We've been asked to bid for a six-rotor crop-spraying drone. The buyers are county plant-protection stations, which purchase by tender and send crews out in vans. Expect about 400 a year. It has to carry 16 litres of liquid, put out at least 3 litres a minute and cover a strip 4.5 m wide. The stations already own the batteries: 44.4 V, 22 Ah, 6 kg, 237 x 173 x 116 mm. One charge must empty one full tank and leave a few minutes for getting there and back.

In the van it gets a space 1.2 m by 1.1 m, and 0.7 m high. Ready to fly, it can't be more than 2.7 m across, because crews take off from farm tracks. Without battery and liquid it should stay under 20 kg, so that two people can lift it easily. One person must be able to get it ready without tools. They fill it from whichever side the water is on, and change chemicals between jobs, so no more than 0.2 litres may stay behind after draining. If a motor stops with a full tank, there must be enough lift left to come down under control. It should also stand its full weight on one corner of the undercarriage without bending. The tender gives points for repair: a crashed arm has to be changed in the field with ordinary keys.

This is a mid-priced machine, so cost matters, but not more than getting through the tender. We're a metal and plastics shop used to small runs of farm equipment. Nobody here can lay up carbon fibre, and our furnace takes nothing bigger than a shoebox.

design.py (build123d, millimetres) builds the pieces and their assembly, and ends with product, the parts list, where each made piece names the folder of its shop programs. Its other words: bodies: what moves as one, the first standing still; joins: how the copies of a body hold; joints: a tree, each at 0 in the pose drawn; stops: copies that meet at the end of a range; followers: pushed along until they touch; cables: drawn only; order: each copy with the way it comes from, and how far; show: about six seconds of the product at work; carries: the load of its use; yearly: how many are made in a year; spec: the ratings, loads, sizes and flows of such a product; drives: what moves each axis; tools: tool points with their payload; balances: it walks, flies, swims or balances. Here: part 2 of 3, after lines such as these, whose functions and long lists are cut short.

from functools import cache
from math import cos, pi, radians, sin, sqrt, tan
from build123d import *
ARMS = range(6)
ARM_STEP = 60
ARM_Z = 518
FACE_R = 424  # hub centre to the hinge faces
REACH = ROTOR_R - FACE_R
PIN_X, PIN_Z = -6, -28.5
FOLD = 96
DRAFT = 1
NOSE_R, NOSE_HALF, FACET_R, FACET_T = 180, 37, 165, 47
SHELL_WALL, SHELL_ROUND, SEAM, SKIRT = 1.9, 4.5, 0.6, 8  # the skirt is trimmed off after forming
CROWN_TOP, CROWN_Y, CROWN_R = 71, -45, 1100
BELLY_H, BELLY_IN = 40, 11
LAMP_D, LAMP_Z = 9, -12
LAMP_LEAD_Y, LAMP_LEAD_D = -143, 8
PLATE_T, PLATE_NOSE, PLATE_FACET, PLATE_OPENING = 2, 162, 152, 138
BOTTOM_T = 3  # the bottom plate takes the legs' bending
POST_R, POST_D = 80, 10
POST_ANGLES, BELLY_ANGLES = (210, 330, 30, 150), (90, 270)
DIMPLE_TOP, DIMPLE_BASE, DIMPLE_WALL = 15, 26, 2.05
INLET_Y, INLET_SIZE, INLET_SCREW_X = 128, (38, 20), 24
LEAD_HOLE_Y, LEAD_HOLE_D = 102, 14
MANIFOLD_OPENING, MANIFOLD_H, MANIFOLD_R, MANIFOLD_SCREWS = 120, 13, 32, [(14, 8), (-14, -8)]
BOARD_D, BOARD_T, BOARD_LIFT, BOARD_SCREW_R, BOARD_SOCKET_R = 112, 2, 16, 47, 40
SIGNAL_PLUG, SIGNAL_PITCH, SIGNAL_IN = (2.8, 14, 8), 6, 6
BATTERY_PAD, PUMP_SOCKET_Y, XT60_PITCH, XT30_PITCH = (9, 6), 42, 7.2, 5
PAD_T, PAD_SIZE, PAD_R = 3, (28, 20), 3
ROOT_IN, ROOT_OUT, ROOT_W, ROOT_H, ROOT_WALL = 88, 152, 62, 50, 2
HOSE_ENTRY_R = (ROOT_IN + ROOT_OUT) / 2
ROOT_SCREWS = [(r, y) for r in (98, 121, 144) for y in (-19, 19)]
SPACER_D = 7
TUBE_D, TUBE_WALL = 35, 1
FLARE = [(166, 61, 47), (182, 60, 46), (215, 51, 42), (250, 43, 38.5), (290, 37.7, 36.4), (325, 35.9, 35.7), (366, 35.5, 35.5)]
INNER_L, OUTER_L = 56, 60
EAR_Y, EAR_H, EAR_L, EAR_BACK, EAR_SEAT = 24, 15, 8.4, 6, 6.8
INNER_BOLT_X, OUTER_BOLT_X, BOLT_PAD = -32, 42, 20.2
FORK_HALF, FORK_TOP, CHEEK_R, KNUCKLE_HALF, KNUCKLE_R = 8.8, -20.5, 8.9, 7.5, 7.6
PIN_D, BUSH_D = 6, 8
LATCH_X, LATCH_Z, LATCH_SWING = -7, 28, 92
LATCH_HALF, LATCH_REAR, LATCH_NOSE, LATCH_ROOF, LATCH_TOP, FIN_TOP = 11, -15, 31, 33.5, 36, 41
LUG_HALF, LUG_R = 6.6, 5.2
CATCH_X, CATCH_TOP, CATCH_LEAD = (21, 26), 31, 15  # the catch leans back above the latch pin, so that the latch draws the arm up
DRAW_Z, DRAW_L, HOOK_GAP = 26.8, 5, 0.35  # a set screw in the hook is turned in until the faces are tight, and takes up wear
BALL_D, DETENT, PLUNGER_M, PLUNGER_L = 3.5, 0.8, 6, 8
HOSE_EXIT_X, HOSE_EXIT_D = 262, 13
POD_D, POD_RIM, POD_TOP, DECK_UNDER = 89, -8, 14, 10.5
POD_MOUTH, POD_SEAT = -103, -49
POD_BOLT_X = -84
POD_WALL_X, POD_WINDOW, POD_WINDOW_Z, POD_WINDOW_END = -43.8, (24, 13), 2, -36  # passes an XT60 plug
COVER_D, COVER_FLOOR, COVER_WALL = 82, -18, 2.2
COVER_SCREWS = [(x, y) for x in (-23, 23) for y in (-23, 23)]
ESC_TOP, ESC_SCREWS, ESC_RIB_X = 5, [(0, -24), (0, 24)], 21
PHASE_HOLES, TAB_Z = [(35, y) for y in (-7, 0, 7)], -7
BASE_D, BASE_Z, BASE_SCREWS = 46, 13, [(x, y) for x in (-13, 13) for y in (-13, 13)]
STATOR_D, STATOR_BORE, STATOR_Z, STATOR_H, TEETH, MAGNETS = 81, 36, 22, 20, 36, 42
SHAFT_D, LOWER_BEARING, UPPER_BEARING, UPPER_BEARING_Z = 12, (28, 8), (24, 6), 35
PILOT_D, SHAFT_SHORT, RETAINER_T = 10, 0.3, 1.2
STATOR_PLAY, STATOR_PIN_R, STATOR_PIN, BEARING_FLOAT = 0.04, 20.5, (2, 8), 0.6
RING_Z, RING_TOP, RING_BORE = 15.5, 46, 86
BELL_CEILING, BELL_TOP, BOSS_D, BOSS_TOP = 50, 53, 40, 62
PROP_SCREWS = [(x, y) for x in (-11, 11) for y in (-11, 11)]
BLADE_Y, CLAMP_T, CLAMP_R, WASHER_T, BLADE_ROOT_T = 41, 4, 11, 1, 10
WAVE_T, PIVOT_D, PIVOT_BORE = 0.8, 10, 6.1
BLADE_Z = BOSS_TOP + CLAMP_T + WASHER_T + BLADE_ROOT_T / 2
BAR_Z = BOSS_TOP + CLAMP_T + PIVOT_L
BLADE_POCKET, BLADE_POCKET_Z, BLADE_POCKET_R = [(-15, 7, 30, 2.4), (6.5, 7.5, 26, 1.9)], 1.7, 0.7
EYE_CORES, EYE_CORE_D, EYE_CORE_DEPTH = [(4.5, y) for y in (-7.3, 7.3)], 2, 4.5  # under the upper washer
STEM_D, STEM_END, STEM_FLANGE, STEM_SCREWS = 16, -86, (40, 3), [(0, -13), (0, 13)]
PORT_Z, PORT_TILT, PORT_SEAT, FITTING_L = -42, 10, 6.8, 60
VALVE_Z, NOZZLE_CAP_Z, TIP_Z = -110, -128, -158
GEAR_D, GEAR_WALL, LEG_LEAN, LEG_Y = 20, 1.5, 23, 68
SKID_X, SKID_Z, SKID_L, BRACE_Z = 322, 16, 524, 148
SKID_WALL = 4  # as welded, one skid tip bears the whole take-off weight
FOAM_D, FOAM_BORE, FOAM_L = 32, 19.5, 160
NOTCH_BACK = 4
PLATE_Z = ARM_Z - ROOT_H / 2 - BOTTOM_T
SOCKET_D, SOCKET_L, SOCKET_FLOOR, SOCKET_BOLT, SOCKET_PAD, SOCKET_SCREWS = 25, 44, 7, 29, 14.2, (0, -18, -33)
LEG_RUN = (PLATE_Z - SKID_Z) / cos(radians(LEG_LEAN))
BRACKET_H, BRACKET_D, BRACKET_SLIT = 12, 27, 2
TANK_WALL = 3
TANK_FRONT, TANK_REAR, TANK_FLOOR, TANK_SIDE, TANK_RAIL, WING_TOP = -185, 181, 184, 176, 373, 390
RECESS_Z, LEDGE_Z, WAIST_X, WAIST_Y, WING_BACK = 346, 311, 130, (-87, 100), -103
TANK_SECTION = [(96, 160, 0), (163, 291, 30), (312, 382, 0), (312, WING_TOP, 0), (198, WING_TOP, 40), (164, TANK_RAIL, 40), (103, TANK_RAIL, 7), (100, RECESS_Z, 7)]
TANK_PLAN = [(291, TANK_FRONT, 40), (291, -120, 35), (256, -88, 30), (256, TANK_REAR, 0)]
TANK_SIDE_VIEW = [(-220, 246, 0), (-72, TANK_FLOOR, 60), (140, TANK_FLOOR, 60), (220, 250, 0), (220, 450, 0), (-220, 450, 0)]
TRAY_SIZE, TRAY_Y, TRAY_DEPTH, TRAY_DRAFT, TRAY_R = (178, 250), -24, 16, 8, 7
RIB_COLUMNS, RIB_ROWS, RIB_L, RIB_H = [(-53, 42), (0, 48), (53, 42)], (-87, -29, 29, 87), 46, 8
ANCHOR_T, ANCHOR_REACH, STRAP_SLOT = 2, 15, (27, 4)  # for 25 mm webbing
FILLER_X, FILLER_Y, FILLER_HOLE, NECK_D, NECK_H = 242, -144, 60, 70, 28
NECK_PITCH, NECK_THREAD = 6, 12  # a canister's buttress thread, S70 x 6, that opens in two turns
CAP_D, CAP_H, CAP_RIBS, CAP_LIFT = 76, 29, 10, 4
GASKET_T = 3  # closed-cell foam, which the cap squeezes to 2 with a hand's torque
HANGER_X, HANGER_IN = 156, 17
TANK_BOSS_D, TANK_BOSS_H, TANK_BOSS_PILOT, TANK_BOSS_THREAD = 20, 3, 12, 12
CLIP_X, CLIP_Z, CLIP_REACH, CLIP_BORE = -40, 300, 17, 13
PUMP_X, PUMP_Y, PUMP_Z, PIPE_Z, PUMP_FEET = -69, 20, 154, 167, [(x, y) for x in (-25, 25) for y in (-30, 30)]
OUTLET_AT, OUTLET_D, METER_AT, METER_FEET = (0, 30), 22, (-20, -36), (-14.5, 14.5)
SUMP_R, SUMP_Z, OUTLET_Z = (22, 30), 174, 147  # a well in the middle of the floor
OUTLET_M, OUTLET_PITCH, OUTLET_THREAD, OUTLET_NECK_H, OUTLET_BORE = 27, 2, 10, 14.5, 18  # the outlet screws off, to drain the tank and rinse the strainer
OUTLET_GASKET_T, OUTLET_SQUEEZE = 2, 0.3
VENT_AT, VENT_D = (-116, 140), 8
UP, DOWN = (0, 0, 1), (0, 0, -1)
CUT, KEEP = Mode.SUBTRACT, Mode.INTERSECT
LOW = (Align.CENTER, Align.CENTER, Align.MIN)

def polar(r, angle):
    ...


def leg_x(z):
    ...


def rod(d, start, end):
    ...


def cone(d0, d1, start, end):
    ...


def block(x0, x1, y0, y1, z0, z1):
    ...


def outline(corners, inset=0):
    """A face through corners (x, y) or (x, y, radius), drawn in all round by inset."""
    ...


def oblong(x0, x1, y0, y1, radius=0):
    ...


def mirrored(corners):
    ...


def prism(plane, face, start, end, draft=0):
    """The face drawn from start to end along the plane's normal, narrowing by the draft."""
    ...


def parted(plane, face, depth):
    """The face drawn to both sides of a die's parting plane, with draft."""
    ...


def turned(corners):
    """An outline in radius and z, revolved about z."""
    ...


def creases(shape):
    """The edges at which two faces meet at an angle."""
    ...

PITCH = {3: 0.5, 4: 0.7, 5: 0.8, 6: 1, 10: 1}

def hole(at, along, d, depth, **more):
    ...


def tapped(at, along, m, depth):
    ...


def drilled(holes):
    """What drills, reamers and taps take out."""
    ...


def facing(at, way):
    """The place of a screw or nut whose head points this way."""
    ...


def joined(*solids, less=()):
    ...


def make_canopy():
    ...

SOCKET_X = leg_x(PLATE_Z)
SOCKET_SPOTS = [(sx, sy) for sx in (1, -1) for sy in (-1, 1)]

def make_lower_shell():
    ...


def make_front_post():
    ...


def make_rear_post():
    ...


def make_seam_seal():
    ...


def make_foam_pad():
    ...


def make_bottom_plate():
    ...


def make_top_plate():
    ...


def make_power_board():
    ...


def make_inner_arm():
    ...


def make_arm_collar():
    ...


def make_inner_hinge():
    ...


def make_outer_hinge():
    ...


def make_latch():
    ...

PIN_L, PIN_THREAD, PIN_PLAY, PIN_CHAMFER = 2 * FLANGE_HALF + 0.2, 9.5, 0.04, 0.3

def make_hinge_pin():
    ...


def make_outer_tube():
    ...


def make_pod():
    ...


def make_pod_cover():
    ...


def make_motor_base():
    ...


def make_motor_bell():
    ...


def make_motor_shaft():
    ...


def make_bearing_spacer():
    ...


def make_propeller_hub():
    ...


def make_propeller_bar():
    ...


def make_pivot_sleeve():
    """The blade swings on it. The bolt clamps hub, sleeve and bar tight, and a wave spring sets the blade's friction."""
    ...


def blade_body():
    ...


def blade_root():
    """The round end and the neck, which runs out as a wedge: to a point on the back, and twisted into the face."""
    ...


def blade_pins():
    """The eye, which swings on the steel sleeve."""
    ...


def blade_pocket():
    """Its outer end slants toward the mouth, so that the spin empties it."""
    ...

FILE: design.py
def eye_cores():
    r, taper = EYE_CORE_D / 2, EYE_CORE_DEPTH * tan(radians(DRAFT))
    core = turned([(0, -EYE_CORE_DEPTH), (r - taper, -EYE_CORE_DEPTH, BLADE_POCKET_R), (r, 0), (0, 0)])
    return [Pos(x, y, BLADE_ROOT_T / 2) * core for x, y in EYE_CORES]


@cache
def make_blade_ccw():
    with BuildPart() as part:
        add(blade_body())
        add(blade_root())
        add([*blade_pins(), *eye_cores(), blade_pocket()], mode=CUT)
    return part.part


def make_blade_cw():
    with BuildPart() as part:
        add(make_blade_ccw().mirror(Plane.XZ))
    return part.part


# ======================================================================== Nozzle stem
# Its end takes a nozzle holder with an M10 x 1 inlet, and a spot face on its side an M5 push-in fitting; both seal on the face with their own gaskets.
PORT_WAY = Vector(-cos(radians(PORT_TILT)), 0, sin(radians(PORT_TILT)))
STEM_OUTSIDE = [(STEM_D / 2 - 0.5, STEM_END), (STEM_D / 2, STEM_END + 0.5), (STEM_D / 2, COVER_FLOOR - STEM_FLANGE[1] - 2), (STEM_D / 2 + 2, COVER_FLOOR - STEM_FLANGE[1]),
                (STEM_FLANGE[0] / 2, COVER_FLOOR - STEM_FLANGE[1]), (STEM_FLANGE[0] / 2, COVER_FLOOR)]
STEM_BORES = [hole((0, 0, STEM_END), UP, 4.5, PORT_Z + 4 - STEM_END), tapped((0, 0, STEM_END), UP, 10, 9)]
STEM_HOLES = [hole((x, y, COVER_FLOOR), DOWN, 3.2, 4.5) for x, y in STEM_SCREWS]
STEM_HOLES += [hole((0, 0, COVER_FLOOR), DOWN, 3.2, 2)]  # takes the scar of the cover's sprue, so that the flange lies flat
PORT_FACE = Vector(0, 0, PORT_Z) + PORT_WAY * PORT_SEAT
PORT_HOLES = [hole(PORT_FACE, PORT_WAY, 10, 4), hole(PORT_FACE, -PORT_WAY, 4.2, 9, tap=5, tap_depth=7.6)]


def make_nozzle_stem():
    with BuildPart() as part:
        add(turned([(0, STEM_END), *STEM_OUTSIDE, (0, COVER_FLOOR)]))
        add(drilled(STEM_BORES + STEM_HOLES + PORT_HOLES), mode=CUT)
    return part.part


# ======================================================================== Landing gear
LEG_WAY = Vector(sin(radians(LEG_LEAN)), 0, -cos(radians(LEG_LEAN)))
LEG_L = LEG_RUN - SOCKET_FLOOR
LEG_HOLES = [hole((0, -GEAR_D / 2, LEG_RUN - SOCKET_BOLT), (0, 1, 0), 4.2, GEAR_D + 3)]
BRACE_X = leg_x(BRACE_Z)
BRACE_VENT = [hole((0, 0, -GEAR_D / 2), UP, 3, 4)]


def pipe(d, bore, plane, start, end):
    with BuildPart() as part:
        with BuildSketch(plane.offset(start)):
            Circle(d / 2)
            Circle(bore / 2, mode=CUT)
        extrude(amount=end - start)
    return part.part


def make_leg():
    with BuildPart() as part:
        add(pipe(GEAR_D, GEAR_D - 2 * GEAR_WALL, Plane.XY, NOTCH_BACK, LEG_L))
        add([rod(GEAR_D, (0, -GEAR_D, 0), (0, GEAR_D, 0)), *drilled(LEG_HOLES)], mode=CUT)
    return part.part


def make_cross_bar():
    with BuildPart() as part:
        add(pipe(GEAR_D, GEAR_D - 2 * GEAR_WALL, Plane.YZ, 0, BRACE_X + 5))
        split(bisect_by=Plane((BRACE_X - NOTCH_BACK / cos(radians(LEG_LEAN)), 0, 0), z_dir=(-LEG_WAY.Z, 0, LEG_WAY.X)), keep=Keep.BOTTOM)
        add(rod(GEAR_D, Vector(BRACE_X, 0, 0) - LEG_WAY * 30, Vector(BRACE_X, 0, 0) + LEG_WAY * 30), mode=CUT)
        mirror(about=Plane.YZ)
        add(drilled(BRACE_VENT), mode=CUT)
    return part.part


def make_skid():
    return pipe(GEAR_D, GEAR_D - 2 * SKID_WALL, Plane.XY, -SKID_L / 2, SKID_L / 2)


def make_skid_sleeve():
    return pipe(FOAM_D, FOAM_BORE, Plane.XY, 0, FOAM_L)


def socket_core():
    return cone(GEAR_D + 0.1, GEAR_D + 0.8, LEG_WAY * SOCKET_FLOOR, LEG_WAY * SOCKET_L)


def socket_pocket():
    # Cores out the thick side of the floor
    return Rot(0, -LEG_LEAN, 0) * prism(Plane.XY, oblong(-10.4, -5.4, -5.2, 5.2, 2.2), 5, 2.5 - SOCKET_FLOOR, 3)


@cache
def socket_casting():
    bolt = LEG_WAY * SOCKET_BOLT
    with BuildPart() as part:
        add(rod(SOCKET_D, LEG_WAY * -8, LEG_WAY * SOCKET_L))
        add(parted(Plane.XZ, oblong(SOCKET_SCREWS[2] - 6, 0, -3.5, 2), 9))
        add(parted(Plane.XZ, outline([(SOCKET_SCREWS[2] - 4.5, -1), (SOCKET_SCREWS[2] - 4.5, -8, 2), (-12, -9, 6), (0, -22), (0, -1)]), 3.8))
        add(parted(Plane.XZ, Pos(bolt.X, bolt.Z) * Face(Wire.make_circle(5)), SOCKET_PAD))
        split(bisect_by=Plane.XY, keep=Keep.BOTTOM)
        add([socket_core(), socket_pocket()], mode=CUT)
    return part.part


SOCKET_HOLES = [tapped((x, 0, 0), DOWN, 4, 11) for x in SOCKET_SCREWS] + [hole(LEG_WAY * SOCKET_BOLT - Vector(0, SOCKET_PAD, 0), (0, 1, 0), 4.2, 2 * SOCKET_PAD + 3)]


def make_leg_socket():
    with BuildPart() as part:
        add(socket_casting())
        add(drilled(SOCKET_HOLES), mode=CUT)
    return part.part


BRACKET_Z = LEDGE_Z + TANK_BOSS_H
HANGER_REACH = HANGER_X - leg_x(BRACKET_Z)
PINCH_X, PINCH_HALF, BRACKET_BORE = 17, 7, GEAR_D + 0.1


def bracket_blank():
    """A ring for the leg, a block for the pinch screw, and a tongue that leans aside so that a driver passes the leg."""
    half, lean = BRACKET_D / 2, BRACKET_H * tan(radians(LEG_LEAN))
    corners = [(PINCH_X + 4.5, -PINCH_HALF, 2), (PINCH_X + 4.5, PINCH_HALF, 2), (PINCH_X - 5, PINCH_HALF, 1), (PINCH_X - 9, half, 8), (-22, half, 20), (HANGER_REACH + 3, HANGER_IN + 7, 6),
               (HANGER_REACH - 7, HANGER_IN + 7, 6), (HANGER_REACH - 7, HANGER_IN - 7, 8), (-9 - lean, -half, 14), (PINCH_X - 9, -half, 8), (PINCH_X - 5, -PINCH_HALF, 1)]
    return prism(Plane.XY, outline(corners), 0, BRACKET_H)


def bracket_holes(hand):
    near, far = [(PINCH_X, s * hand * PINCH_HALF, BRACKET_H / 2) for s in (-1, 1)]
    return [hole((HANGER_REACH, hand * HANGER_IN, BRACKET_H), DOWN, 5.5, BRACKET_H + 3), hole(near, (0, hand, 0), 4.5, PINCH_HALF), tapped(far, (0, -hand, 0), 4, PINCH_HALF + 0.5)]


def make_left_bracket():
    with BuildPart() as part:
        add(bracket_blank())
        add([rod(BRACKET_BORE, LEG_WAY * 10, LEG_WAY * -25), block(0, 30, -BRACKET_SLIT / 2, BRACKET_SLIT / 2, 0, BRACKET_H)], mode=CUT)
        add(drilled(bracket_holes(1)), mode=CUT)
    return part.part


def make_right_bracket():
    with BuildPart() as part:
        add(make_left_bracket().mirror(Plane.XZ))
    return part.part


def make_strap_anchor():
    """It lies under a hanger screw, and holds one end of a battery strap."""
    half = STRAP_SLOT[0] / 2 + 4
    with BuildPart() as part:
        with BuildSketch():
            add(outline([(7, -7, 5), (7, 7, 5), (8 - ANCHOR_REACH, half, 5), (-6 - ANCHOR_REACH, half, 5), (-6 - ANCHOR_REACH, -half, 5), (8 - ANCHOR_REACH, -half, 5)]))
            Circle(2.75, mode=CUT)
            with Locations((-ANCHOR_REACH, 0)):
                SlotOverall(*STRAP_SLOT, rotation=90, mode=CUT)
        extrude(amount=ANCHOR_T)
    return part.part


# ======================================================================== Tank
@cache
def tank_form(inset):
    """The tank as a solid: two filler wings, a waist for the legs, a ribbed recess for the battery and a sump."""
    flank = prism(Plane.XZ, outline([(TANK_SIDE, 150), (360, 150), (360, 450), (90, 450), (TANK_SIDE, 322, 8)], -inset), -300, inset - WING_BACK)
    flank = flank.fillet(7 + inset, flank.faces().sort_by(Axis.Y)[0].edges())
    waist = block(WAIST_X - inset, 330, WAIST_Y[0] - inset, WAIST_Y[1] + inset, LEDGE_Z - inset, 450)
    waist = waist.fillet(7 + inset, waist.edges())
    lip, floor = inset * tan(radians(45 - TRAY_DRAFT / 2)), RECESS_Z - TRAY_DEPTH - inset
    with BuildPart() as form:
        add(prism(Plane.XZ, outline(mirrored(TANK_SECTION), inset), -260, 260))
        add(prism(Plane.XY, outline(mirrored(TANK_PLAN), inset), 100, 500), mode=KEEP)
        add(prism(Plane.YZ, outline(TANK_SIDE_VIEW, inset), -400, 400), mode=KEEP)
        fillet(creases(form.part), 6.5 - inset)
        for cut in (flank, waist):
            add([cut, cut.mirror(Plane.YZ)], mode=CUT)
            fillet(creases(form.part), 6 - inset)
        x, y = TRAY_SIZE[0] / 2 + lip, TRAY_SIZE[1] / 2 + lip
        add(prism(Plane.XY, oblong(-x, x, TRAY_Y - y, TRAY_Y + y, TRAY_R + lip), RECESS_Z - inset, floor, TRAY_DRAFT), mode=CUT)
        fillet([e for e in creases(form.part) if e.bounding_box().min.Z > RECESS_Z - inset - 0.1], 5 - inset)
        for middle, width in RIB_COLUMNS:
            x, y = width / 2 - lip, RIB_L / 2 - lip
            rib = prism(Plane.XY, oblong(-x, x, -y, y, 11 - lip), floor, floor + RIB_H, TRAY_DRAFT)
            rib = rib.fillet(5 - inset, rib.faces().sort_by(Axis.Z)[-1].edges())
            add([Pos(middle, TRAY_Y + row) * rib for row in RIB_ROWS])
        fillet([e for e in creases(form.part) if abs(e.center().Z - floor) < 0.01], 1.5 + inset)
        sump = outline([(-9, TANK_FLOOR + 9), (SUMP_R[1] + 20, TANK_FLOOR + 9), (SUMP_R[1] + 20, TANK_FLOOR), (SUMP_R[1], TANK_FLOOR, 4), (SUMP_R[0], SUMP_Z, 7), (-9, SUMP_Z)], inset)
        add(Pos(*OUTLET_AT) * Solid.revolve(Plane.XZ * (sump & oblong(0, SUMP_R[1] + 10, 0, WING_TOP)).face(), 360, Axis.Z))
    return form.part


HANGERS = [(sx * HANGER_X, sy * (LEG_Y - HANGER_IN)) for sx, sy in SOCKET_SPOTS]
FLOOR_BOSSES = [(PUMP_X + x, PUMP_Y + y) for x, y in PUMP_FEET] + [(METER_AT[0], METER_AT[1] + y) for y in METER_FEET]
FILLERS = [(s * FILLER_X, FILLER_Y) for s in (1, -1)]
BOSS_SPOTS = [((x, y, LEDGE_Z), DOWN) for x, y in HANGERS] + [((x, y, TANK_FLOOR), UP) for x, y in FLOOR_BOSSES] + [((CLIP_X + CLIP_REACH, TANK_REAR, CLIP_Z), (0, -1, 0))]
TANK_HOLES = [hole(at, into, TANK_BOSS_PILOT, 8) for at, into in BOSS_SPOTS] + [hole((*OUTLET_AT, SUMP_Z), UP, OUTLET_D, 11), hole((*VENT_AT, TANK_RAIL), DOWN, VENT_D, 7)]


def make_tank():
    with BuildPart() as part:
        add(tank_form(0))
        add(tank_form(TANK_WALL), mode=CUT)
        add(drilled(TANK_HOLES) + [rod(FILLER_HOLE, (x, y, WING_TOP - TANK_WALL - 1), (x, y, WING_TOP + 1)) for x, y in FILLERS], mode=CUT)
    return part.part


# ======================================================================== Bought parts
def screw(kind, m, length):
    """ISO 4762 cap screw, ISO 7380 button screw or pan-head tapping screw."""
    if kind == "cap":
        d, h = {3: 5.5, 4: 7, 5: 8.5}[m], m
        head = [(d / 2, 0), (d / 2, 0.9 * h), (d / 2 - 0.1 * h, h)]
    else:
        d, h = {2.9: (5.5, 2.4), 3: (5.7, 1.65), 4: (7.6, 2.2), 5: (9.5, 2.75), 6: (10.5, 3.3)}[m]
        head = [(d / 2, 0), (d / 2, 0.15 * h), (0.44 * d, 0.5 * h), (0.33 * d, 0.8 * h), (0.25 * d, h)]
    with BuildPart() as part:
        add(turned([(0, -length), (0.38 * m, -length), (m / 2, 0.12 * m - length), (m / 2, 0), *head, (0, h)]))
        with BuildSketch(Plane.XY.offset(h)):
            RegularPolygon((0.4 if kind == "cap" else 0.31) * m, 6, major_radius=False)
        extrude(amount=-0.55 * h, mode=CUT)
    return part.part


def lock_nut(m):
    flats, body, height = {3: (5.5, 2.4, 4), 4: (7, 3.2, 5), 6: (10, 5.2, 7)}[m]
    with BuildPart() as part:
        with BuildSketch():
            RegularPolygon(flats / 2, 6, major_radius=False)
        extrude(amount=body)
        add(cone(0.94 * flats, 0.8 * flats, (0, 0, body), (0, 0, height)))
        Cylinder(m / 2, height, align=LOW, mode=CUT)
    return part.part


def ring(d, bore, height):
    return pipe(d, bore, Plane.XY, 0, height)


def stepped(*steps, bore=0):
    """A round part from (diameter, from z, to z) steps."""
    solids = [rod(d, (0, 0, a), (0, 0, b)) for d, a, b in steps]
    return joined(*solids, less=[rod(bore, (0, 0, -200), (0, 0, 200))] if bore else [])


def grommet(hole_d, bore, grip, flange_d):
    """Its flange lies under z = 0, and its barb springs out beyond a wall as thick as the grip."""
    r = hole_d / 2
    return turned([(bore / 2, -1), (flange_d / 2, -1), (flange_d / 2, 0), (r, 0), (r, grip), (r + 0.75, grip), (r + 0.75, grip + 0.4), (r - 0.2, grip + 1.4), (bore / 2, grip + 1.4)])


def oval_grommet(length, width, grip):
    """A round one, drawn out along x."""
    end, straight = grommet(width, width - 2.4, grip, width + 2.5) & block(0, 30, -30, 30, -5, 30), length - width
    sides = [Solid.extrude(face, (-straight, 0, 0)) for face in end.faces().group_by(Axis.X)[0]]
    return joined(*[Pos(straight / 2, 0) * solid for solid in (end, *sides)], Rot(0, 0, 180) * Pos(straight / 2, 0) * end)


def case(length, width, height):
    with BuildPart() as part:
        with BuildSketch():
            RectangleRounded(length, width, 4)
        extrude(amount=height)
        chamfer(part.edges().group_by(Axis.Z)[-1], 1.2)
    return part.part


SIGNAL_XS = [SIGNAL_PITCH * (k - 2.5) for k in (5, 4, 1, 0, 2, 3)]  # each arm's socket on the flight controller


def signal_plug(inset=0):
    """Along y, with its keyed end at y = 0."""
    w, length, h = SIGNAL_PLUG
    return prism(Plane.XZ, outline([(-w / 2, -h / 2), (w / 2, -h / 2), (w / 2, h / 2 - 1), (w / 2 - 1, h / 2), (-w / 2, h / 2)], inset), 0, length)


def signal_place(x):
    _, length, height = UNITS["Flight controller"][1]
    return Pos(x, SIGNAL_IN - length / 2, height / 2)


def make_flight_controller():
    return joined(case(*UNITS["Flight controller"][1]), less=[signal_place(x) * signal_plug(0.02) for x in SIGNAL_XS])


def make_satellite_receiver():
    """A dish on a short stalk with an adhesive foot."""
    return stepped((34, 0, 2.5), (10, 2.5, STALK_H), (58, STALK_H, STALK_H + 11), (50, STALK_H + 11, STALK_H + 14))


def make_stator():
    with BuildPart() as part:
        with BuildSketch(Plane.XY.offset(STATOR_Z)):
            Circle(25)
            with PolarLocations(STATOR_D / 4 + 12, TEETH):
                Rectangle(STATOR_D / 2 - 24.1, 2.4)
            Circle(STATOR_BORE / 2, mode=CUT)
        extrude(amount=STATOR_H)
        with BuildSketch(Plane.XY.offset(STATOR_Z - 3.5)):
            with PolarLocations(32, TEETH):
                Rectangle(12, 4.2)
        extrude(amount=STATOR_H + 7)  # the coils
        add(rod(STATOR_PIN[0] + 0.1, (STATOR_PIN_R, 0, STATOR_Z), (STATOR_PIN_R, 0, STATOR_Z + STATOR_PIN[1] / 2 + 0.5)), mode=CUT)
    return part.part


def make_magnet_ring():
    with BuildPart() as part:
        add(pipe(POD_D, RING_BORE, Plane.XY, RING_Z, RING_TOP))
        with BuildSketch(Plane.XY.offset(STATOR_Z)):
            with PolarLocations(STATOR_D / 2 + 1.7, MAGNETS):
                Rectangle(2.4, 5)
        extrude(amount=STATOR_H)
    return part.part


def make_speed_controller():
    return joined(block(-26, 32, -17, 17, ESC_TOP - 14, ESC_TOP), block(-5, 5, -28, 28, ESC_TOP - 2, ESC_TOP), *[block(32, x + 3, y - 2.5, y + 2.5, TAB_Z - 1, TAB_Z) for x, y in PHASE_HOLES],
                  less=[rod(3.4, (x, y, 0), (x, y, 10)) for x, y in ESC_SCREWS])


def make_nozzle_body():
    """Nozzle holder with a diaphragm check valve at its side; M10 x 1 inlet."""
    with BuildPart() as part:
        add(stepped((10, STEM_END, STEM_END + 7), (15, NOZZLE_CAP_Z + 4, STEM_END), (19, NOZZLE_CAP_Z + 1, NOZZLE_CAP_Z + 4), (16, NOZZLE_CAP_Z - 14, NOZZLE_CAP_Z + 1)))
        with BuildSketch(Plane.XY.offset(STEM_END)):
            RegularPolygon(9.5, 6, major_radius=False)
            with Locations((-11, 0)):
                RectangleRounded(8, 9, 2)
        extrude(amount=-7)
        add([rod(19, (0, 0, VALVE_Z), (14, 0, VALVE_Z)), cone(22, 13, (28, 0, VALVE_Z), (37, 0, VALVE_Z))])
        with BuildSketch(Plane.YZ.offset(14)):
            with Locations((0, VALVE_Z)):
                Circle(13)
                with PolarLocations(13, 6):
                    Circle(2)
        extrude(amount=14)
        add(rod(5, (0, 0, STEM_END + 8), (0, 0, TIP_Z)), mode=CUT)
    return part.part


def make_nozzle_cap():
    top, foot = NOZZLE_CAP_Z, NOZZLE_CAP_Z - 20
    with BuildPart() as part:
        add(turned([(8, top), (11.5, top), (12, top - 13), (10.5, foot), (5.1, foot), (5.1, top - 16), (8, top - 16)]))
        for s in (-1, 1):
            add(prism(Plane.XZ, outline([(s * 9, top - 1), (s * 14, top - 3, 2), (s * 14, foot - 5, 1.5), (s * 8.5, foot - 5), (s * 8.5, foot + 1)]), -2, 2))
    return part.part


def make_spray_tip():
    top = NOZZLE_CAP_Z - 14
    return joined(turned([(0, top), (7.5, top), (7.5, top - 2), (5, top - 2), (5, TIP_Z + 3), (3.5, TIP_Z), (0, TIP_Z)]),
                  less=[rod(3, (0, 0, top), (0, 0, TIP_Z + 4)), rod(1, (0, 0, top), (0, 0, TIP_Z)), block(-0.7, 0.7, -6, 6, TIP_Z, TIP_Z + 2.5)])


def make_arm_socket():
    return joined(block(-2, 9, -7.8, 7.8, 0, 8.2), block(9, 16, -6.8, 6.8, 1, 7.2), less=[rod(3.6, (8, y, 4.1), (16, y, 4.1)) for y in (-3.6, 3.6)])


def make_arm_plug():
    return joined(block(9, 26, -7.8, 7.8, 0.1, 8.1), less=[block(9, 16, -6.8, 6.8, 1, 7.2)]) + [rod(3.6, (9.5, y, 4.1), (17, y, 4.1)) for y in (-3.6, 3.6)]


def make_manifold():
    """Flat push-in manifold that hangs under z = 0: an 8 mm inlet at the rear, and six 6 mm outlets toward the arms."""
    z, ports = -MANIFOLD_H / 2, [(ARM_STEP * k, 11, 6) for k in ARMS] + [(90, 12, 8)]
    bodies = [Rot(0, 0, angle) * rod(d, (20, 0, z), (MANIFOLD_R, 0, z)) for angle, d, _ in ports]
    ways = [Rot(0, 0, angle) * way for angle, _, hose in ports for way in (rod(4, (4, 0, z), (20, 0, z)), rod(hose, (20, 0, z), (MANIFOLD_R, 0, z)))]
    return joined(rod(48, (0, 0, 0), (0, 0, -MANIFOLD_H)), *bodies, less=[rod(20, (0, 0, z - 3), (0, 0, z + 3)), *ways] + [rod(3, (x, y, 0), (x, y, -8)) for x, y in MANIFOLD_SCREWS])


def make_battery_inlet():
    w, d = INLET_SIZE
    return joined(prism(Plane.XY, oblong(-w / 2, w / 2, -d / 2, d / 2, 3), -21, 10), block(-INLET_SCREW_X - 4.5, INLET_SCREW_X + 4.5, -5, 5, 0, 7),
                  less=[rod(3, (s * INLET_SCREW_X, 0, 0), (s * INLET_SCREW_X, 0, 7)) for s in (-1, 1)] + [rod(8, (s * BATTERY_PAD[0], 0, -21), (s * BATTERY_PAD[0], 0, -6)) for s in (-1, 1)])


PUMP_PORT_X, PUMP_PORT_Y = -56, 34


def make_pump():
    """Diaphragm pump with its motor along x, under a foot plate."""
    top, port = TANK_FLOOR - TANK_BOSS_H - PUMP_Z, PIPE_Z - PUMP_Z
    return joined(rod(44, (-25, 0, 0), (42, 0, 0)), prism(Plane.YZ, oblong(-24, 24, -24, 23, 7), -72, -25), block(-32, 32, -36, 36, top - 3, top), block(-30, 30, -12, 12, 15, top),
                  rod(14, (PUMP_PORT_X, -PUMP_PORT_Y, port), (PUMP_PORT_X, PUMP_PORT_Y, port)),
                  less=[rod(32, (-20, 0, 0), (36, 0, 0)), rod(8.2, (PUMP_PORT_X, -39, port), (PUMP_PORT_X, 39, port))] + [rod(5.5, (x, y, top - 3), (x, y, top)) for x, y in PUMP_FEET])


def make_flow_meter():
    top = TANK_FLOOR - TANK_BOSS_H - PIPE_Z
    return joined(rod(18, (0, 0, -9), (0, 0, top)), rod(14, (-26, 0, 0), (26, 0, 0)), block(-7, 7, -19.5, 19.5, top - 3, top),
                  less=[rod(8.2, (-27, 0, 0), (27, 0, 0))] + [rod(5.5, (0, y, top - 3), (0, y, top)) for y in METER_FEET])


CLIP_LIFT = CLIP_BORE / 2 + 2


def make_hose_clip():
    """Its foot lies on z = 0 round the screw, and its loop runs along y."""
    ends = [(-CLIP_REACH, y, CLIP_LIFT) for y in (-6, 6)]
    return joined(rod(2 * CLIP_LIFT, *ends), block(-CLIP_REACH, 6, -6, 6, 0, 2), less=[rod(CLIP_BORE, *ends), rod(5.3, (0, 0, 0), (0, 0, 2))])


CAP_ROOF, CAP_THREAD = CAP_H - 3, NECK_H - CAP_LIFT


def make_filler_cap():
    """A stock canister cap with grip ribs and a moulded thread."""
    with BuildPart() as part:
        with BuildSketch() as grip:
            Circle(CAP_D / 2)
            with PolarLocations(CAP_D / 2 + 0.5, CAP_RIBS):
                Circle(2)
            fillet([v for v in grip.vertices() if abs(Vector(v).length - CAP_D / 2) < 0.01], 3)
        extrude(amount=CAP_H)
        chamfer(part.faces().sort_by(Axis.Z)[-1].edges(), 0.6)
        Cylinder(NECK_D / 2, CAP_ROOF, align=LOW, mode=CUT)
    return part.part


OUTLET_TOP, OUTLET_SEAT = OUTLET_THREAD - OUTLET_NECK_H, OUTLET_SQUEEZE - OUTLET_GASKET_T - OUTLET_NECK_H


def make_outlet_neck():
    return stepped((OUTLET_D, 0, TANK_WALL), (34, -2.5, 0), (OUTLET_M - 3, OUTLET_TOP, -2.5), (OUTLET_M, -OUTLET_NECK_H, OUTLET_TOP), bore=OUTLET_BORE)


def make_tank_outlet():
    """A hexagon cap with a strainer basket that stands up into the sump, and a swivel elbow under it."""
    drop = OUTLET_Z - SUMP_Z
    with BuildPart() as part:
        with BuildSketch(Plane.XY.offset(OUTLET_TOP)):
            RegularPolygon(16, 6, major_radius=False, rotation=30)
        extrude(amount=OUTLET_SEAT - 3 - OUTLET_TOP)
        add(rod(OUTLET_M, (0, 0, OUTLET_SEAT), (0, 0, OUTLET_TOP)), mode=CUT)
        add([stepped((OUTLET_BORE - 2, OUTLET_SEAT, 14), (20, drop - 7, OUTLET_SEAT)), rod(14, (0, 0, drop), (22, 0, drop))])
        add([rod(12, (0, 0, drop - 5), (0, 0, 12)), rod(8.2, (0, 0, drop), (23, 0, drop)), block(-12, 12, -3.5, 3.5, TANK_WALL, 9), block(-3.5, 3.5, -12, 12, TANK_WALL, 9)], mode=CUT)
    return part.part


# ======================================================================== Places
HUB = Pos(0, 0, ARM_Z)
ROOTS = [Rot(0, 0, ARM_STEP * k) * HUB for k in ARMS]
INNERS = [at * Pos(FACE_R, 0, 0) for at in ROOTS]
OUTERS = [at * Pos(PIN_X, 0, PIN_Z) * Rot(0, FOLD, 0) * Pos(-PIN_X, 0, -PIN_Z) for at in INNERS]
PODS = [at * Pos(REACH, 0, 0) for at in OUTERS]
BLADE_PLACES = [Pos(0, y, BLADE_Z) * Rot(0, 0, 180) for y in (-BLADE_Y, BLADE_Y)]
SIDES = [Rot(0, 0, 90 - 90 * sx) * Pos(0, sx * sy * LEG_Y, 0) for sx, sy in SOCKET_SPOTS]
LEGS = [at * Pos(SKID_X, 0, SKID_Z) * Rot(0, -LEG_LEAN, 0) for at in SIDES]
SOCKETS = [at * Pos(SOCKET_X, 0, PLATE_Z) for at in SIDES]
BRACKETS = [at * Pos(leg_x(BRACKET_Z), 0, BRACKET_Z) for at in SIDES]
DECK_Z, TOP_Z = PLATE_Z + BOTTOM_T, ARM_Z + ROOT_H / 2 + PLATE_T
BOARD_Z = DECK_Z + BOARD_LIFT
SHELL_SEAT = PLATE_Z - DIMPLE_WALL
PORT = facing(Vector(0, 0, PORT_Z), PORT_WAY)
CLIP = Plane((CLIP_X + CLIP_REACH, TANK_REAR + TANK_BOSS_H, CLIP_Z), x_dir=(1, 0, 0), z_dir=(0, 1, 0)).location
PLUNGER_Z, BALL_Z = LATCH_Z + LUG_R + 0.4, LATCH_Z + LUG_R - DETENT + BALL_D / 2

# Flight electronics: place, and length, width and height. The compass stands high in the nose, as far from the battery's leads at the rear as the canopy allows.
UNITS = {"Flight controller": (Pos(0, 104), (46, 68, 18)), "Satellite receiver": (Pos(0, -106), None), "Power module": (Pos(-96, 0), (46, 28, 14)),
         "Radio receiver": (Pos(96, 0), (44, 26, 12)), "Bus hub": (Rot(0, 0, 60) * Pos(96, 0), (34, 24, 10))}
STALK_H = 18
ON_PAD = Pos(0, 0, TOP_Z + PAD_T)


def post_place(angle):
    x, y = polar(POST_R, angle)
    return Plane((x, y, DECK_Z), x_dir=(x, y - CROWN_Y, 0), z_dir=UP).location


def pinch_places(k):
    return [at * Pos(x, y, EAR_SEAT) for at, x in ((INNERS[k], EAR_BACK - INNER_L), (OUTERS[k], OUTER_L - EAR_BACK), (PODS[k], POD_MOUTH + EAR_BACK)) for y in (-EAR_Y, EAR_Y)]


def cross_places(k):
    """The cross bolts pin sleeve and tube; their lock nuts are only snug."""
    return [INNERS[k] * Pos(INNER_BOLT_X, 0, 0), OUTERS[k] * Pos(OUTER_BOLT_X, 0, 0), PODS[k] * Pos(POD_BOLT_X, 0, 0)]


if __name__ == "__main__":
    canopy, lower_shell, bottom_plate, top_plate, power_board = make_canopy(), make_lower_shell(), make_bottom_plate(), make_top_plate(), make_power_board()
    front_post, rear_post, seam_seal, foam_pad = make_front_post(), make_rear_post(), make_seam_seal(), make_foam_pad()
    inner_arm, arm_collar, outer_tube = make_inner_arm(), make_arm_collar(), make_outer_tube()
    inner_hinge, outer_hinge, latch, hinge_pin = make_inner_hinge(), make_outer_hinge(), make_latch(), make_hinge_pin()
    pod, pod_cover, motor_base, motor_bell, motor_shaft = make_pod(), make_pod_cover(), make_motor_base(), make_motor_bell(), make_motor_shaft()
    bearing_spacer, pivot_sleeve, strap_anchor = make_bearing_spacer(), make_pivot_sleeve(), make_strap_anchor()
    propeller_hub, propeller_bar, blade_ccw, blade_cw, nozzle_stem = make_propeller_hub(), make_propeller_bar(), make_blade_ccw(), make_blade_cw(), make_nozzle_stem()
    leg, cross_bar, skid, skid_sleeve, leg_socket = make_leg(), make_cross_bar(), make_skid(), make_skid_sleeve(), make_leg_socket()
    tank, filler_cap, left_bracket, right_bracket = make_tank(), make_filler_cap(), make_left_bracket(), make_right_bracket()
    stator, magnet_ring, speed_controller = make_stator(), make_magnet_ring(), make_speed_controller()
    nozzle_body, nozzle_cap, spray_tip = make_nozzle_body(), make_nozzle_cap(), make_spray_tip()
    cap = cache(lambda m, length: screw("cap", m, length))
    button = cache(lambda m, length: screw("button", m, length))
    nut = cache(lock_nut)
    root_spacer, board_spacer, post_insert = ring(SPACER_D, 4, ROOT_H), ring(6, 3, BOARD_LIFT), stepped((5, -8, 0), bore=4)
    clinch_nut = stepped((5.4, -0.9, 0), (7.9, 0, 2), bore=4)
    bush, latch_pin = stepped((BUSH_D + 0.04, -7, 0), (12, 0, 1), bore=PIN_D + 0.02), stepped((3, 0, 2 * LATCH_HALF))
    plunger, ball = joined(stepped((PLUNGER_M, 0, PLUNGER_L)), less=[rod(BALL_D + 0.06, (0, 0, 0), (0, 0, 4.5)), block(-0.5, 0.5, -4, 4, PLUNGER_L - 1, PLUNGER_L)]), Sphere(BALL_D / 2)
    draw_screw = joined(turned([(0, 0), (2, 0), (2, 0.5 - DRAW_L), (1.5, -DRAW_L), (0, -DRAW_L)]), less=[prism(Plane.XY, outline([polar(1.15, 60 * k) for k in range(6)]), -2, 0)])
    lower_outer, lower_inner, upper_outer, upper_inner = ring(28, 17.3, 8), ring(17.1, SHAFT_D, 8), ring(24, 16, 6), ring(15.8, SHAFT_D, 6)
    retainer, blade_washer, wave_washer, stator_pin = ring(15, 5.3, RETAINER_T), ring(20, PIVOT_D + 0.2, WASHER_T), ring(20, 10.5, WAVE_T), stepped((STATOR_PIN[0], 0, STATOR_PIN[1]))
    hose_fitting = stepped((5, PORT_SEAT - 4, PORT_SEAT), (8, PORT_SEAT, 10), (12, 10, 14), (10, 14, 30), (13, 30, FITTING_L - 4), bore=2.5) - rod(8, (0, 0, FITTING_L - 14), (0, 0, FITTING_L))
    hose_collet = stepped((8, FITTING_L - 12, FITTING_L - 3), (14, FITTING_L - 3, FITTING_L), bore=6)
    hose_grommet, lead_grommet = grommet(HOSE_EXIT_D, 10.4, 2.4, 15.5), grommet(LEAD_HOLE_D, 11, PLATE_T, 18)
    pod_grommet, lamp_grommet, tank_vent = oval_grommet(*POD_WINDOW, 4.4), grommet(LAMP_LEAD_D, 5, PLATE_T, 11), grommet(VENT_D + 0.3, 2, TANK_WALL + 0.2, 12)
    arm_grommet, plate_grommet = grommet(LEAD_HOLE_D, 11, ROOT_WALL + 0.1, 18), grommet(LEAD_HOLE_D, 11, BOTTOM_T, 18)
    arm_socket, arm_plug, small_socket = make_arm_socket(), make_arm_plug(), block(-5.1, 5.1, -2.6, 2.6, 0, 13)
    tank_boss = joined(stepped((TANK_BOSS_PILOT, -11, 0), (TANK_BOSS_D, 0, TANK_BOSS_H)), less=[rod(5, (0, 0, TANK_BOSS_H - TANK_BOSS_THREAD), (0, 0, TANK_BOSS_H))])
    filler_neck = stepped((FILLER_HOLE, -TANK_WALL, 0), (NECK_D + 3, 0, 2.5), (NECK_D - 4, 2.5, NECK_H - NECK_THREAD), (NECK_D, NECK_H - NECK_THREAD, NECK_H), bore=FILLER_HOLE - 5)
    cap_gasket, skid_plug = ring(NECK_D + 0.5, FILLER_HOLE - 4, GASKET_T), joined(stepped((GEAR_D - 2 * SKID_WALL + 0.5, -12, 0), (GEAR_D, 0, 2)), less=[rod(9, (0, 0, -6), (0, 0, 2))])
    assembly = Compound(children=[
        Pos(0, 0, PLATE_Z) * bottom_plate,  # Bottom plate-1
        Pos(0, 0, TOP_Z - PLATE_T) * top_plate,  # Top plate-1
        HUB * canopy,  # Canopy-1
        HUB * lower_shell,  # Lower shell-1
        *[post_place(a) * front_post for a in POST_ANGLES[:2]],  # Front post
        *[post_place(a) * rear_post for a in POST_ANGLES[2:]],  # Rear post
        *[facing((*polar(POST_R, a), DECK_Z), DOWN) * post_insert for a in POST_ANGLES],  # Post insert
        *[facing((*polar(POST_R, a), SHELL_SEAT), DOWN) * button(4, 12) for a in POST_ANGLES],  # Canopy screw
        *[Pos(*polar(POST_R, a), DECK_Z) * clinch_nut for a in BELLY_ANGLES],  # Clinch nut
        *[facing((*polar(POST_R, a), SHELL_SEAT), DOWN) * button(4, 8) for a in BELLY_ANGLES],  # Shell screw
        *[Rot(0, 0, 30 + ARM_STEP * k) * Plane.YZ.location * Pos(0, ARM_Z + 3, FACET_R - SHELL_WALL - 2.2) * seam_seal for k in range(6)],  # Seam seal
        HUB * facing((0, 3 - FACET_R + 1.8, LAMP_Z), (0, 1, 0)) * stepped((LAMP_D - 0.1, 0, 12)),  # Status lamp-1
        Pos(0, LEAD_HOLE_Y, PLATE_Z) * plate_grommet,  # Plate grommet-1
        Pos(0, LEAD_HOLE_Y, ARM_Z - BELLY_H) * lead_grommet,  # Lead grommet-1
        facing((0, LAMP_LEAD_Y, TOP_Z), DOWN) * lamp_grommet,  # Lamp grommet-1
        Pos(0, 0, BOARD_Z) * power_board,  # Power board-1
        *[Pos(*polar(BOARD_SCREW_R, a), DECK_Z) * board_spacer for a in POST_ANGLES],  # Board spacer
        *[facing((*polar(BOARD_SCREW_R, a), z), way) * button(3, 10) for z, way in ((PLATE_Z, DOWN), (BOARD_Z + BOARD_T, UP)) for a in POST_ANGLES],  # Board screw
        *[Rot(0, 0, ARM_STEP * k) * Pos(BOARD_SOCKET_R, 0, BOARD_Z + BOARD_T) * arm_socket for k in range(6)],  # Arm socket
        *[Rot(0, 0, ARM_STEP * k) * Pos(BOARD_SOCKET_R, 0, BOARD_Z + BOARD_T) * arm_plug for k in range(6)],  # Arm plug
        *[Pos(0, s * PUMP_SOCKET_Y, BOARD_Z + BOARD_T) * small_socket for s in (1, -1)],  # Small connector
        Pos(0, INLET_Y, DECK_Z) * make_battery_inlet(),  # Battery inlet-1
        Pos(0, 0, PLATE_Z) * make_manifold(),  # Manifold-1
        *[Pos(x, y, DECK_Z) * button(3, 10) for x, y in MANIFOLD_SCREWS],  # Manifold screw
        *[facing((s * INLET_SCREW_X, INLET_Y, PLATE_Z), DOWN) * button(3, 10) for s in (-1, 1)],  # Deck screw
        *[Pos(0, 0, TOP_Z) * at * foam_pad for at, _ in UNITS.values()],  # Foam pad
        ON_PAD * UNITS["Flight controller"][0] * make_flight_controller(),  # Flight controller-1
        *[ON_PAD * UNITS["Flight controller"][0] * signal_place(x) * signal_plug() for x in SIGNAL_XS],  # Signal plug
        ON_PAD * UNITS["Satellite receiver"][0] * make_satellite_receiver(),  # Satellite receiver-1
        ON_PAD * UNITS["Power module"][0] * case(*UNITS["Power module"][1]),  # Power module-1
        ON_PAD * UNITS["Radio receiver"][0] * case(*UNITS["Radio receiver"][1]),  # Radio receiver-1
        ON_PAD * UNITS["Bus hub"][0] * case(*UNITS["Bus hub"][1]),  # Bus hub-1
        *[at * inner_arm for at in ROOTS],  # Inner arm
        *[at * Pos(FLARE[0][0], 0, 0) * arm_collar for at in ROOTS],  # Arm collar
        *[at * Pos(HOSE_ENTRY_R, 0, -ROOT_H / 2) * arm_grommet for at in ROOTS],  # Arm grommet
        *[at * Pos(r, y, -ROOT_H / 2) * root_spacer for at in ROOTS for r, y in ROOT_SCREWS],  # Root spacer
        *[at * facing((r, y, -ROOT_H / 2 - BOTTOM_T), DOWN) * button(4, 10) for at in ROOTS for r, y in ROOT_SCREWS],  # Lower root screw
        *[at * Pos(r, y, ROOT_H / 2 + PLATE_T) * button(4, 10) for at in ROOTS for r, y in ROOT_SCREWS],  # Upper root screw
        *[at * inner_hinge for at in INNERS],  # Inner hinge
        *[at * latch for at in INNERS],  # Latch
        *[at * facing((LATCH_X, -LATCH_HALF, LATCH_Z), (0, 1, 0)) * latch_pin for at in INNERS],  # Latch pin
        *[at * facing((CATCH_X[1] + DRAW_L, 0, DRAW_Z), (1, 0, 0)) * draw_screw for at in INNERS],  # Draw screw
        *[at * Pos(LATCH_X, 0, PLUNGER_Z) * plunger for at in INNERS],  # Plunger
        *[at * Pos(LATCH_X, 0, BALL_Z) * ball for at in INNERS],  # Plunger ball
        *[at * facing((PIN_X, 0, PIN_Z), (0, 1, 0)) * hinge_pin for at in INNERS],  # Hinge pin
        *[at * facing((PIN_X, s * PIN_L / 2, PIN_Z), (0, s, 0)) * button(4, 8) for at in INNERS for s in (-1, 1)],  # Pin screw
        *[at * outer_hinge for at in OUTERS],  # Outer hinge
        *[at * facing((PIN_X, s * KNUCKLE_HALF, PIN_Z), (0, s, 0)) * bush for at in OUTERS for s in (-1, 1)],  # Hinge bush
        *[at * cap(3, 14) for k in ARMS for at in pinch_places(k)],  # Pinch screw
        *[at * Pos(0, 0, BOLT_PAD) * cap(3, 45) for k in ARMS for at in cross_places(k)],  # Cross bolt
        *[at * facing((0, 0, -BOLT_PAD), DOWN) * nut(3) for k in ARMS for at in cross_places(k)],  # Cross nut
        *[at * outer_tube for at in OUTERS],  # Outer tube
        *[at * Pos(HOSE_EXIT_X, 0, -TUBE_D / 2) * hose_grommet for at in OUTERS],  # Hose grommet
        *[at * pod for at in PODS],  # Pod
        *[at * Pos(POD_WALL_X, 0, POD_WINDOW_Z) * Plane.YZ.location * pod_grommet for at in PODS],  # Pod grommet
        *[at * pod_cover for at in PODS],  # Pod cover
        *[at * facing((x, y, COVER_FLOOR), DOWN) * button(3, 16) for at in PODS for x, y in COVER_SCREWS],  # Cover screw
        *[at * speed_controller for at in PODS],  # Speed controller
        *[at * facing((x, y, ESC_TOP - 2), DOWN) * button(3, 6) for at in PODS for x, y in ESC_SCREWS],  # Controller screw
        *[at * motor_base for at in PODS],  # Motor base
        *[at * facing((x, y, DECK_UNDER), DOWN) * cap(3, 8) for at in PODS for x, y in BASE_SCREWS],  # Base screw
        *[at * stator for at in PODS],  # Stator
        *[at * Pos(STATOR_PIN_R, 0, STATOR_Z - STATOR_PIN[1] / 2) * stator_pin for at in PODS],  # Stator pin
        *[at * magnet_ring for at in PODS],  # Magnet ring
        *[at * motor_bell for at in PODS],  # Motor bell
        *[at * motor_shaft for at in PODS],  # Motor shaft
        *[at * Pos(0, 0, BASE_Z) * lower_outer for at in PODS],  # Lower bearing outer
        *[at * Pos(0, 0, BASE_Z) * lower_inner for at in PODS],  # Lower bearing inner
        *[at * Pos(0, 0, UPPER_BEARING_Z) * upper_outer for at in PODS],  # Upper bearing outer
        *[at * Pos(0, 0, UPPER_BEARING_Z) * upper_inner for at in PODS],  # Upper bearing inner
        *[at * Pos(0, 0, BASE_Z + LOWER_BEARING[1]) * bearing_spacer for at in PODS],  # Bearing spacer
        *[at * Pos(0, 0, z) * retainer for at in PODS for z in (BASE_Z - RETAINER_T, BOSS_TOP + CLAMP_T)],  # Retainer
        *[at * facing((0, 0, z), way) * button(5, 10) for at in PODS for z, way in ((BASE_Z - RETAINER_T, DOWN), (BOSS_TOP + CLAMP_T + RETAINER_T, UP))],  # Shaft screw
        *[at * Pos(0, 0, BOSS_TOP) * propeller_hub for at in PODS],  # Propeller hub
        *[at * Pos(x, y, BOSS_TOP + CLAMP_T) * cap(3, 10) for at in PODS for x, y in PROP_SCREWS],  # Propeller screw
        *[at * Pos(0, 0, BAR_Z) * propeller_bar for at in PODS],  # Propeller bar
        *[at * place * blade_ccw for at in PODS[::2] for place in BLADE_PLACES],  # Blade CCW
        *[at * place * blade_cw for at in PODS[1::2] for place in BLADE_PLACES],  # Blade CW
        *[at * Pos(0, y, z) * blade_washer for at in PODS for z in (BOSS_TOP + CLAMP_T, BAR_Z - WAVE_T - WASHER_T) for y in (-BLADE_Y, BLADE_Y)],  # Blade washer
        *[at * Pos(0, y, BAR_Z - WAVE_T) * wave_washer for at in PODS for y in (-BLADE_Y, BLADE_Y)],  # Blade spring
        *[at * Pos(0, y, BOSS_TOP + CLAMP_T) * pivot_sleeve for at in PODS for y in (-BLADE_Y, BLADE_Y)],  # Pivot sleeve
        *[at * Pos(0, y, BAR_Z + CLAMP_T) * button(6, 30) for at in PODS for y in (-BLADE_Y, BLADE_Y)],  # Blade bolt
        *[at * facing((0, y, BOSS_TOP), DOWN) * nut(6) for at in PODS for y in (-BLADE_Y, BLADE_Y)],  # Blade nut
        *[at * nozzle_stem for at in PODS],  # Nozzle stem
        *[at * facing((x, y, COVER_FLOOR - STEM_FLANGE[1]), DOWN) * button(2.9, 9.5) for at in PODS for x, y in STEM_SCREWS],  # Stem screw
        *[at * PORT * hose_fitting for at in PODS],  # Hose fitting
        *[at * PORT * hose_collet for at in PODS],  # Hose collet
        *[at * nozzle_body for at in PODS],  # Nozzle body
        *[at * spray_tip for at in PODS],  # Spray tip
        *[at * nozzle_cap for at in PODS],  # Nozzle cap
        *[at * leg for at in LEGS],  # Leg
        *[Pos(0, s * LEG_Y, BRACE_Z) * cross_bar for s in (-1, 1)],  # Cross bar
        *[facing((s * SKID_X, 0, SKID_Z), (0, 1, 0)) * skid for s in (1, -1)],  # Skid
        *[facing((sx * SKID_X, sy * (SKID_L / 2 - FOAM_L), SKID_Z), (0, sy, 0)) * skid_sleeve for sx, sy in SOCKET_SPOTS],  # Skid sleeve
        *[facing((sx * SKID_X, sy * SKID_L / 2, SKID_Z), (0, sy, 0)) * skid_plug for sx, sy in SOCKET_SPOTS],  # Skid plug
        *[at * leg_socket for at in SOCKETS],  # Leg socket
        *[at * Pos(x, 0, BOTTOM_T) * cap(4, 10) for at in SOCKETS for x in SOCKET_SCREWS],  # Socket screw
        *[at * facing((0, sx * sy * SOCKET_PAD, LEG_RUN - SOCKET_BOLT), (0, sx * sy, 0)) * button(4, 35) for at, (sx, sy) in zip(LEGS, SOCKET_SPOTS)],  # Leg bolt
        *[at * facing((0, -sx * sy * SOCKET_PAD, LEG_RUN - SOCKET_BOLT), (0, -sx * sy, 0)) * nut(4) for at, (sx, sy) in zip(LEGS, SOCKET_SPOTS)],  # Leg nut
        *[BRACKETS[i] * left_bracket for i in (0, 3)],  # Left bracket
        *[BRACKETS[i] * right_bracket for i in (1, 2)],  # Right bracket
        *[at * facing((PINCH_X, PINCH_HALF * sx * sy, BRACKET_H / 2), (0, sx * sy, 0)) * cap(4, 14) for at, (sx, sy) in zip(BRACKETS, SOCKET_SPOTS)],  # Bracket screw
        tank,  # Tank-1
        *[facing(at, -Vector(into)) * tank_boss for at, into in BOSS_SPOTS],  # Tank boss
        CLIP * make_hose_clip(),  # Hose clip-1
        CLIP * Pos(0, 0, 2) * button(5, 10),  # Clip screw-1
        *[Pos(x, y, BRACKET_Z + BRACKET_H) * Rot(0, 0, 180 * (x < 0)) * strap_anchor for x, y in HANGERS],  # Strap anchor
        *[Pos(x, y, BRACKET_Z + BRACKET_H + ANCHOR_T) * button(5, 25) for x, y in HANGERS],  # Hanger screw
        *[Pos(x, y, WING_TOP) * filler_neck for x, y in FILLERS],  # Filler neck
        *[Pos(x, y, WING_TOP + CAP_LIFT + CAP_ROOF - GASKET_T) * cap_gasket for x, y in FILLERS],  # Cap gasket
        *[Pos(x, y, WING_TOP + CAP_LIFT) * filler_cap for x, y in FILLERS],  # Filler cap
        facing((*VENT_AT, TANK_RAIL), DOWN) * tank_vent,  # Tank vent-1
        Pos(*OUTLET_AT, SUMP_Z) * make_outlet_neck(),  # Outlet neck-1
        Pos(*OUTLET_AT, SUMP_Z + OUTLET_SEAT) * ring(OUTLET_M + 0.3, OUTLET_BORE, OUTLET_GASKET_T),  # Outlet gasket-1
        Pos(*OUTLET_AT, SUMP_Z) * make_tank_outlet(),  # Tank outlet-1
        Pos(*METER_AT, PIPE_Z) * make_flow_meter(),  # Flow meter-1
        Pos(PUMP_X, PUMP_Y, PUMP_Z) * make_pump(),  # Pump-1
        facing((PUMP_X, PUMP_Y, PUMP_Z), (1, 0, 0)) * stepped((31.8, -19.9, 35.9)),  # Pump rotor-1
        *[facing((x, y, TANK_FLOOR - TANK_BOSS_H - 3), DOWN) * button(5, 10) for x, y in FLOOR_BOSSES],  # Floor screw
    ])


# ======================================================================== The product
def spot(at, *point):
    return [round(v, 3) for v in (at * Pos(*point)).position]


def way(at, *direction):
    return [round(v, 5) for v in (at * Pos(*direction)).position - at.position]


def of(name, k, count=1):
    """The copies of a piece that belong to arm or leg k."""
    return [f"{name}-{k * count + i + 1}" for i in range(count)]


def one(name, k):
    return f"{name}-{k + 1}"


def every(name, count):
    return of(name, 0, count)


def blades(k):
    return of("Blade CW" if k % 2 else "Blade CCW", k // 2, 2)


def made(folder, material, finish, **more):
    return {"folder": folder, "material": material, "finish": finish, **more}


def bought(name, material, finish, grams, **more):
    return {"bought": name, "material": material, "finish": finish, "grams": grams, **more}


# Screws without a lock nut are set in medium thread locker, save those in plastics; the joins leave it out
def standard(name, finish="blackened steel", material="stainless steel 304"):
    """Unless another material is named, a fastener is A2-70, bright or blackened, because of the spray."""
    return {"bought": name, "finish": finish, "material": material}


def thread(male, d, start, end, pitch=None):
    return {"male": male, "d": d, "pitch": pitch or PITCH[d], "from": list(start), "to": list(end)}


ALU, HARD_ALU, DIE_CAST, NYLON, STAINLESS = "aluminium 6061-T6", "aluminium 7075-T6", "aluminium A380", "PA6-GF30", "stainless steel 303"
PIN_STEEL, SHEET_STEEL = "stainless steel 420", "stainless steel 304"
COATED, ANODISED, BLACK, WHITE, GREEN = "#303032 paint", "#303032 anodised aluminium", "#2c2c2e plastic", "#f6f6f6 plastic", "#22b422 plastic"
MOTOR_KIT = "frameless outrunner motor 8120, 100 rpm/V, 48 V 3200 W"
PUMP_UNIT = "diaphragm pump with brushless motor and driver, 48 V 60 W, 5 l/min, with a 4 bar bypass valve"
FITTING, PLUNGER = "extended push-in fitting M5 with gasket, for 6 mm hose", "ball plunger M6 x 8, heavy spring, 28 N seated and 40 N pressed in"
PIECES = {
    "Bottom plate": made("bottom_plate", ALU, ANODISED), "Top plate": made("top_plate", ALU, ANODISED),
    "Canopy": made("canopy", "ASA", WHITE), "Lower shell": made("lower_shell", "ASA", WHITE),
    "Front post": made("front_post", "ASA", WHITE), "Rear post": made("rear_post", "ASA", WHITE),
    "Seam seal": made("seam_seal", "rubber EPDM", "black rubber"), "Foam pad": made("foam_pad", "foam", BLACK),
    "Power board": made("power_board", "FR4", "black"),
    "Inner arm": made("inner_arm", DIE_CAST, COATED), "Arm collar": made("arm_collar", "rubber EPDM", "black rubber"),
    "Inner hinge": made("inner_hinge", DIE_CAST, COATED), "Outer hinge": made("outer_hinge", DIE_CAST, COATED), "Latch": made("latch", DIE_CAST, COATED),
    "Hinge pin": made("hinge_pin", PIN_STEEL, "stainless steel"), "Outer tube": made("outer_tube", ALU, ANODISED),
    "Pod": made("pod", DIE_CAST, COATED), "Pod cover": made("pod_cover", NYLON, BLACK),
    "Motor base": made("motor_base", ALU, ANODISED), "Motor bell": made("motor_bell", ALU, ANODISED), "Motor shaft": made("motor_shaft", STAINLESS, "stainless steel"),
    "Bearing spacer": made("bearing_spacer", STAINLESS, "stainless steel"), "Pivot sleeve": made("pivot_sleeve", STAINLESS, "stainless steel"),
    "Strap anchor": made("strap_anchor", SHEET_STEEL, "blackened steel"),
    "Propeller hub": made("propeller_hub", HARD_ALU, ANODISED), "Propeller bar": made("propeller_bar", HARD_ALU, ANODISED),
    "Blade CCW": made("blade_ccw", NYLON, BLACK), "Blade CW": made("blade_cw", NYLON, BLACK), "Nozzle stem": made("nozzle_stem", ALU, ANODISED),
    "Leg": made("leg", ALU, ANODISED), "Cross bar": made("cross_bar", ALU, ANODISED), "Skid": made("skid", ALU, ANODISED), "Skid sleeve": made("skid_sleeve", "foam", BLACK),
    "Leg socket": made("leg_socket", DIE_CAST, COATED), "Left bracket": made("left_bracket", ALU, ANODISED), "Right bracket": made("right_bracket", ALU, ANODISED),
    "Tank": made("tank", "HDPE", WHITE),
    "Stator": bought(MOTOR_KIT, "electrical steel", "copper", 370), "Magnet ring": bought(MOTOR_KIT, "steel", COATED, 160),
    "Speed controller": bought("potted field-oriented speed controller 60 V 80 A, with transistors that bear 100 V", "aluminium", "aluminium", 70),
    "Lower bearing outer": standard("BEARING 6001", "steel", "bearing steel 100Cr6"), "Lower bearing inner": standard("BEARING 6001", "steel", "bearing steel 100Cr6"),
    "Upper bearing outer": standard("BEARING 6901", "steel", "bearing steel 100Cr6"), "Upper bearing inner": standard("BEARING 6901", "steel", "bearing steel 100Cr6"),
    "Retainer": bought("washer DIN 9021 M5, stainless", "stainless steel", "stainless steel", 1.5), "Blade washer": bought("PTFE washer 10.2 x 20 x 1", "PTFE", BLACK, 0.5),
    "Blade spring": bought("three-wave preload spring 10.5 x 20 x 0.3, 1.3 high when free, 120 N at 0.8", "stainless spring steel 301", "blackened steel", 0.6),
    "Stator pin": standard("ISO2338 2x8", "stainless steel"), "Draw screw": standard("ISO4026 M4x5"),
    "Hinge bush": bought("flanged bronze-backed PTFE plain bush 6 x 8 x 8", "phosphor bronze", "bronze", 1.8),
    "Plunger": bought(PLUNGER, "stainless steel", "blackened steel", 1.2, threads=[thread(True, PLUNGER_M, (0, 0, PLUNGER_L), (0, 0, 0))]), "Plunger ball": bought(PLUNGER, "stainless steel", "steel", 0.2),
    "Root spacer": bought("aluminium spacer M4 x 50, tapped both ends", "aluminium", "aluminium", 3.5, threads=[thread(False, 4, (0, 0, 0), (0, 0, 12)), thread(False, 4, (0, 0, ROOT_H), (0, 0, ROOT_H - 12))]),
    "Board spacer": bought("nylon spacer M3 x 16, tapped through", "PA6", BLACK, 0.4, threads=[thread(False, 3, (0, 0, 0), (0, 0, BOARD_LIFT))]),
    "Nozzle body": bought("nozzle holder with diaphragm check valve, M10 x 1", "PA6", BLACK, 26, threads=[thread(True, 10, (0, 0, STEM_END), (0, 0, STEM_END + 7)), thread(True, 16, (0, 0, NOZZLE_CAP_Z), (0, 0, NOZZLE_CAP_Z - 14), 1.5)]),
    "Nozzle cap": bought("winged nozzle cap M16 x 1.5", "PA6", GREEN, 5, threads=[thread(False, 16, (0, 0, NOZZLE_CAP_Z), (0, 0, NOZZLE_CAP_Z - 14), 1.5)]),
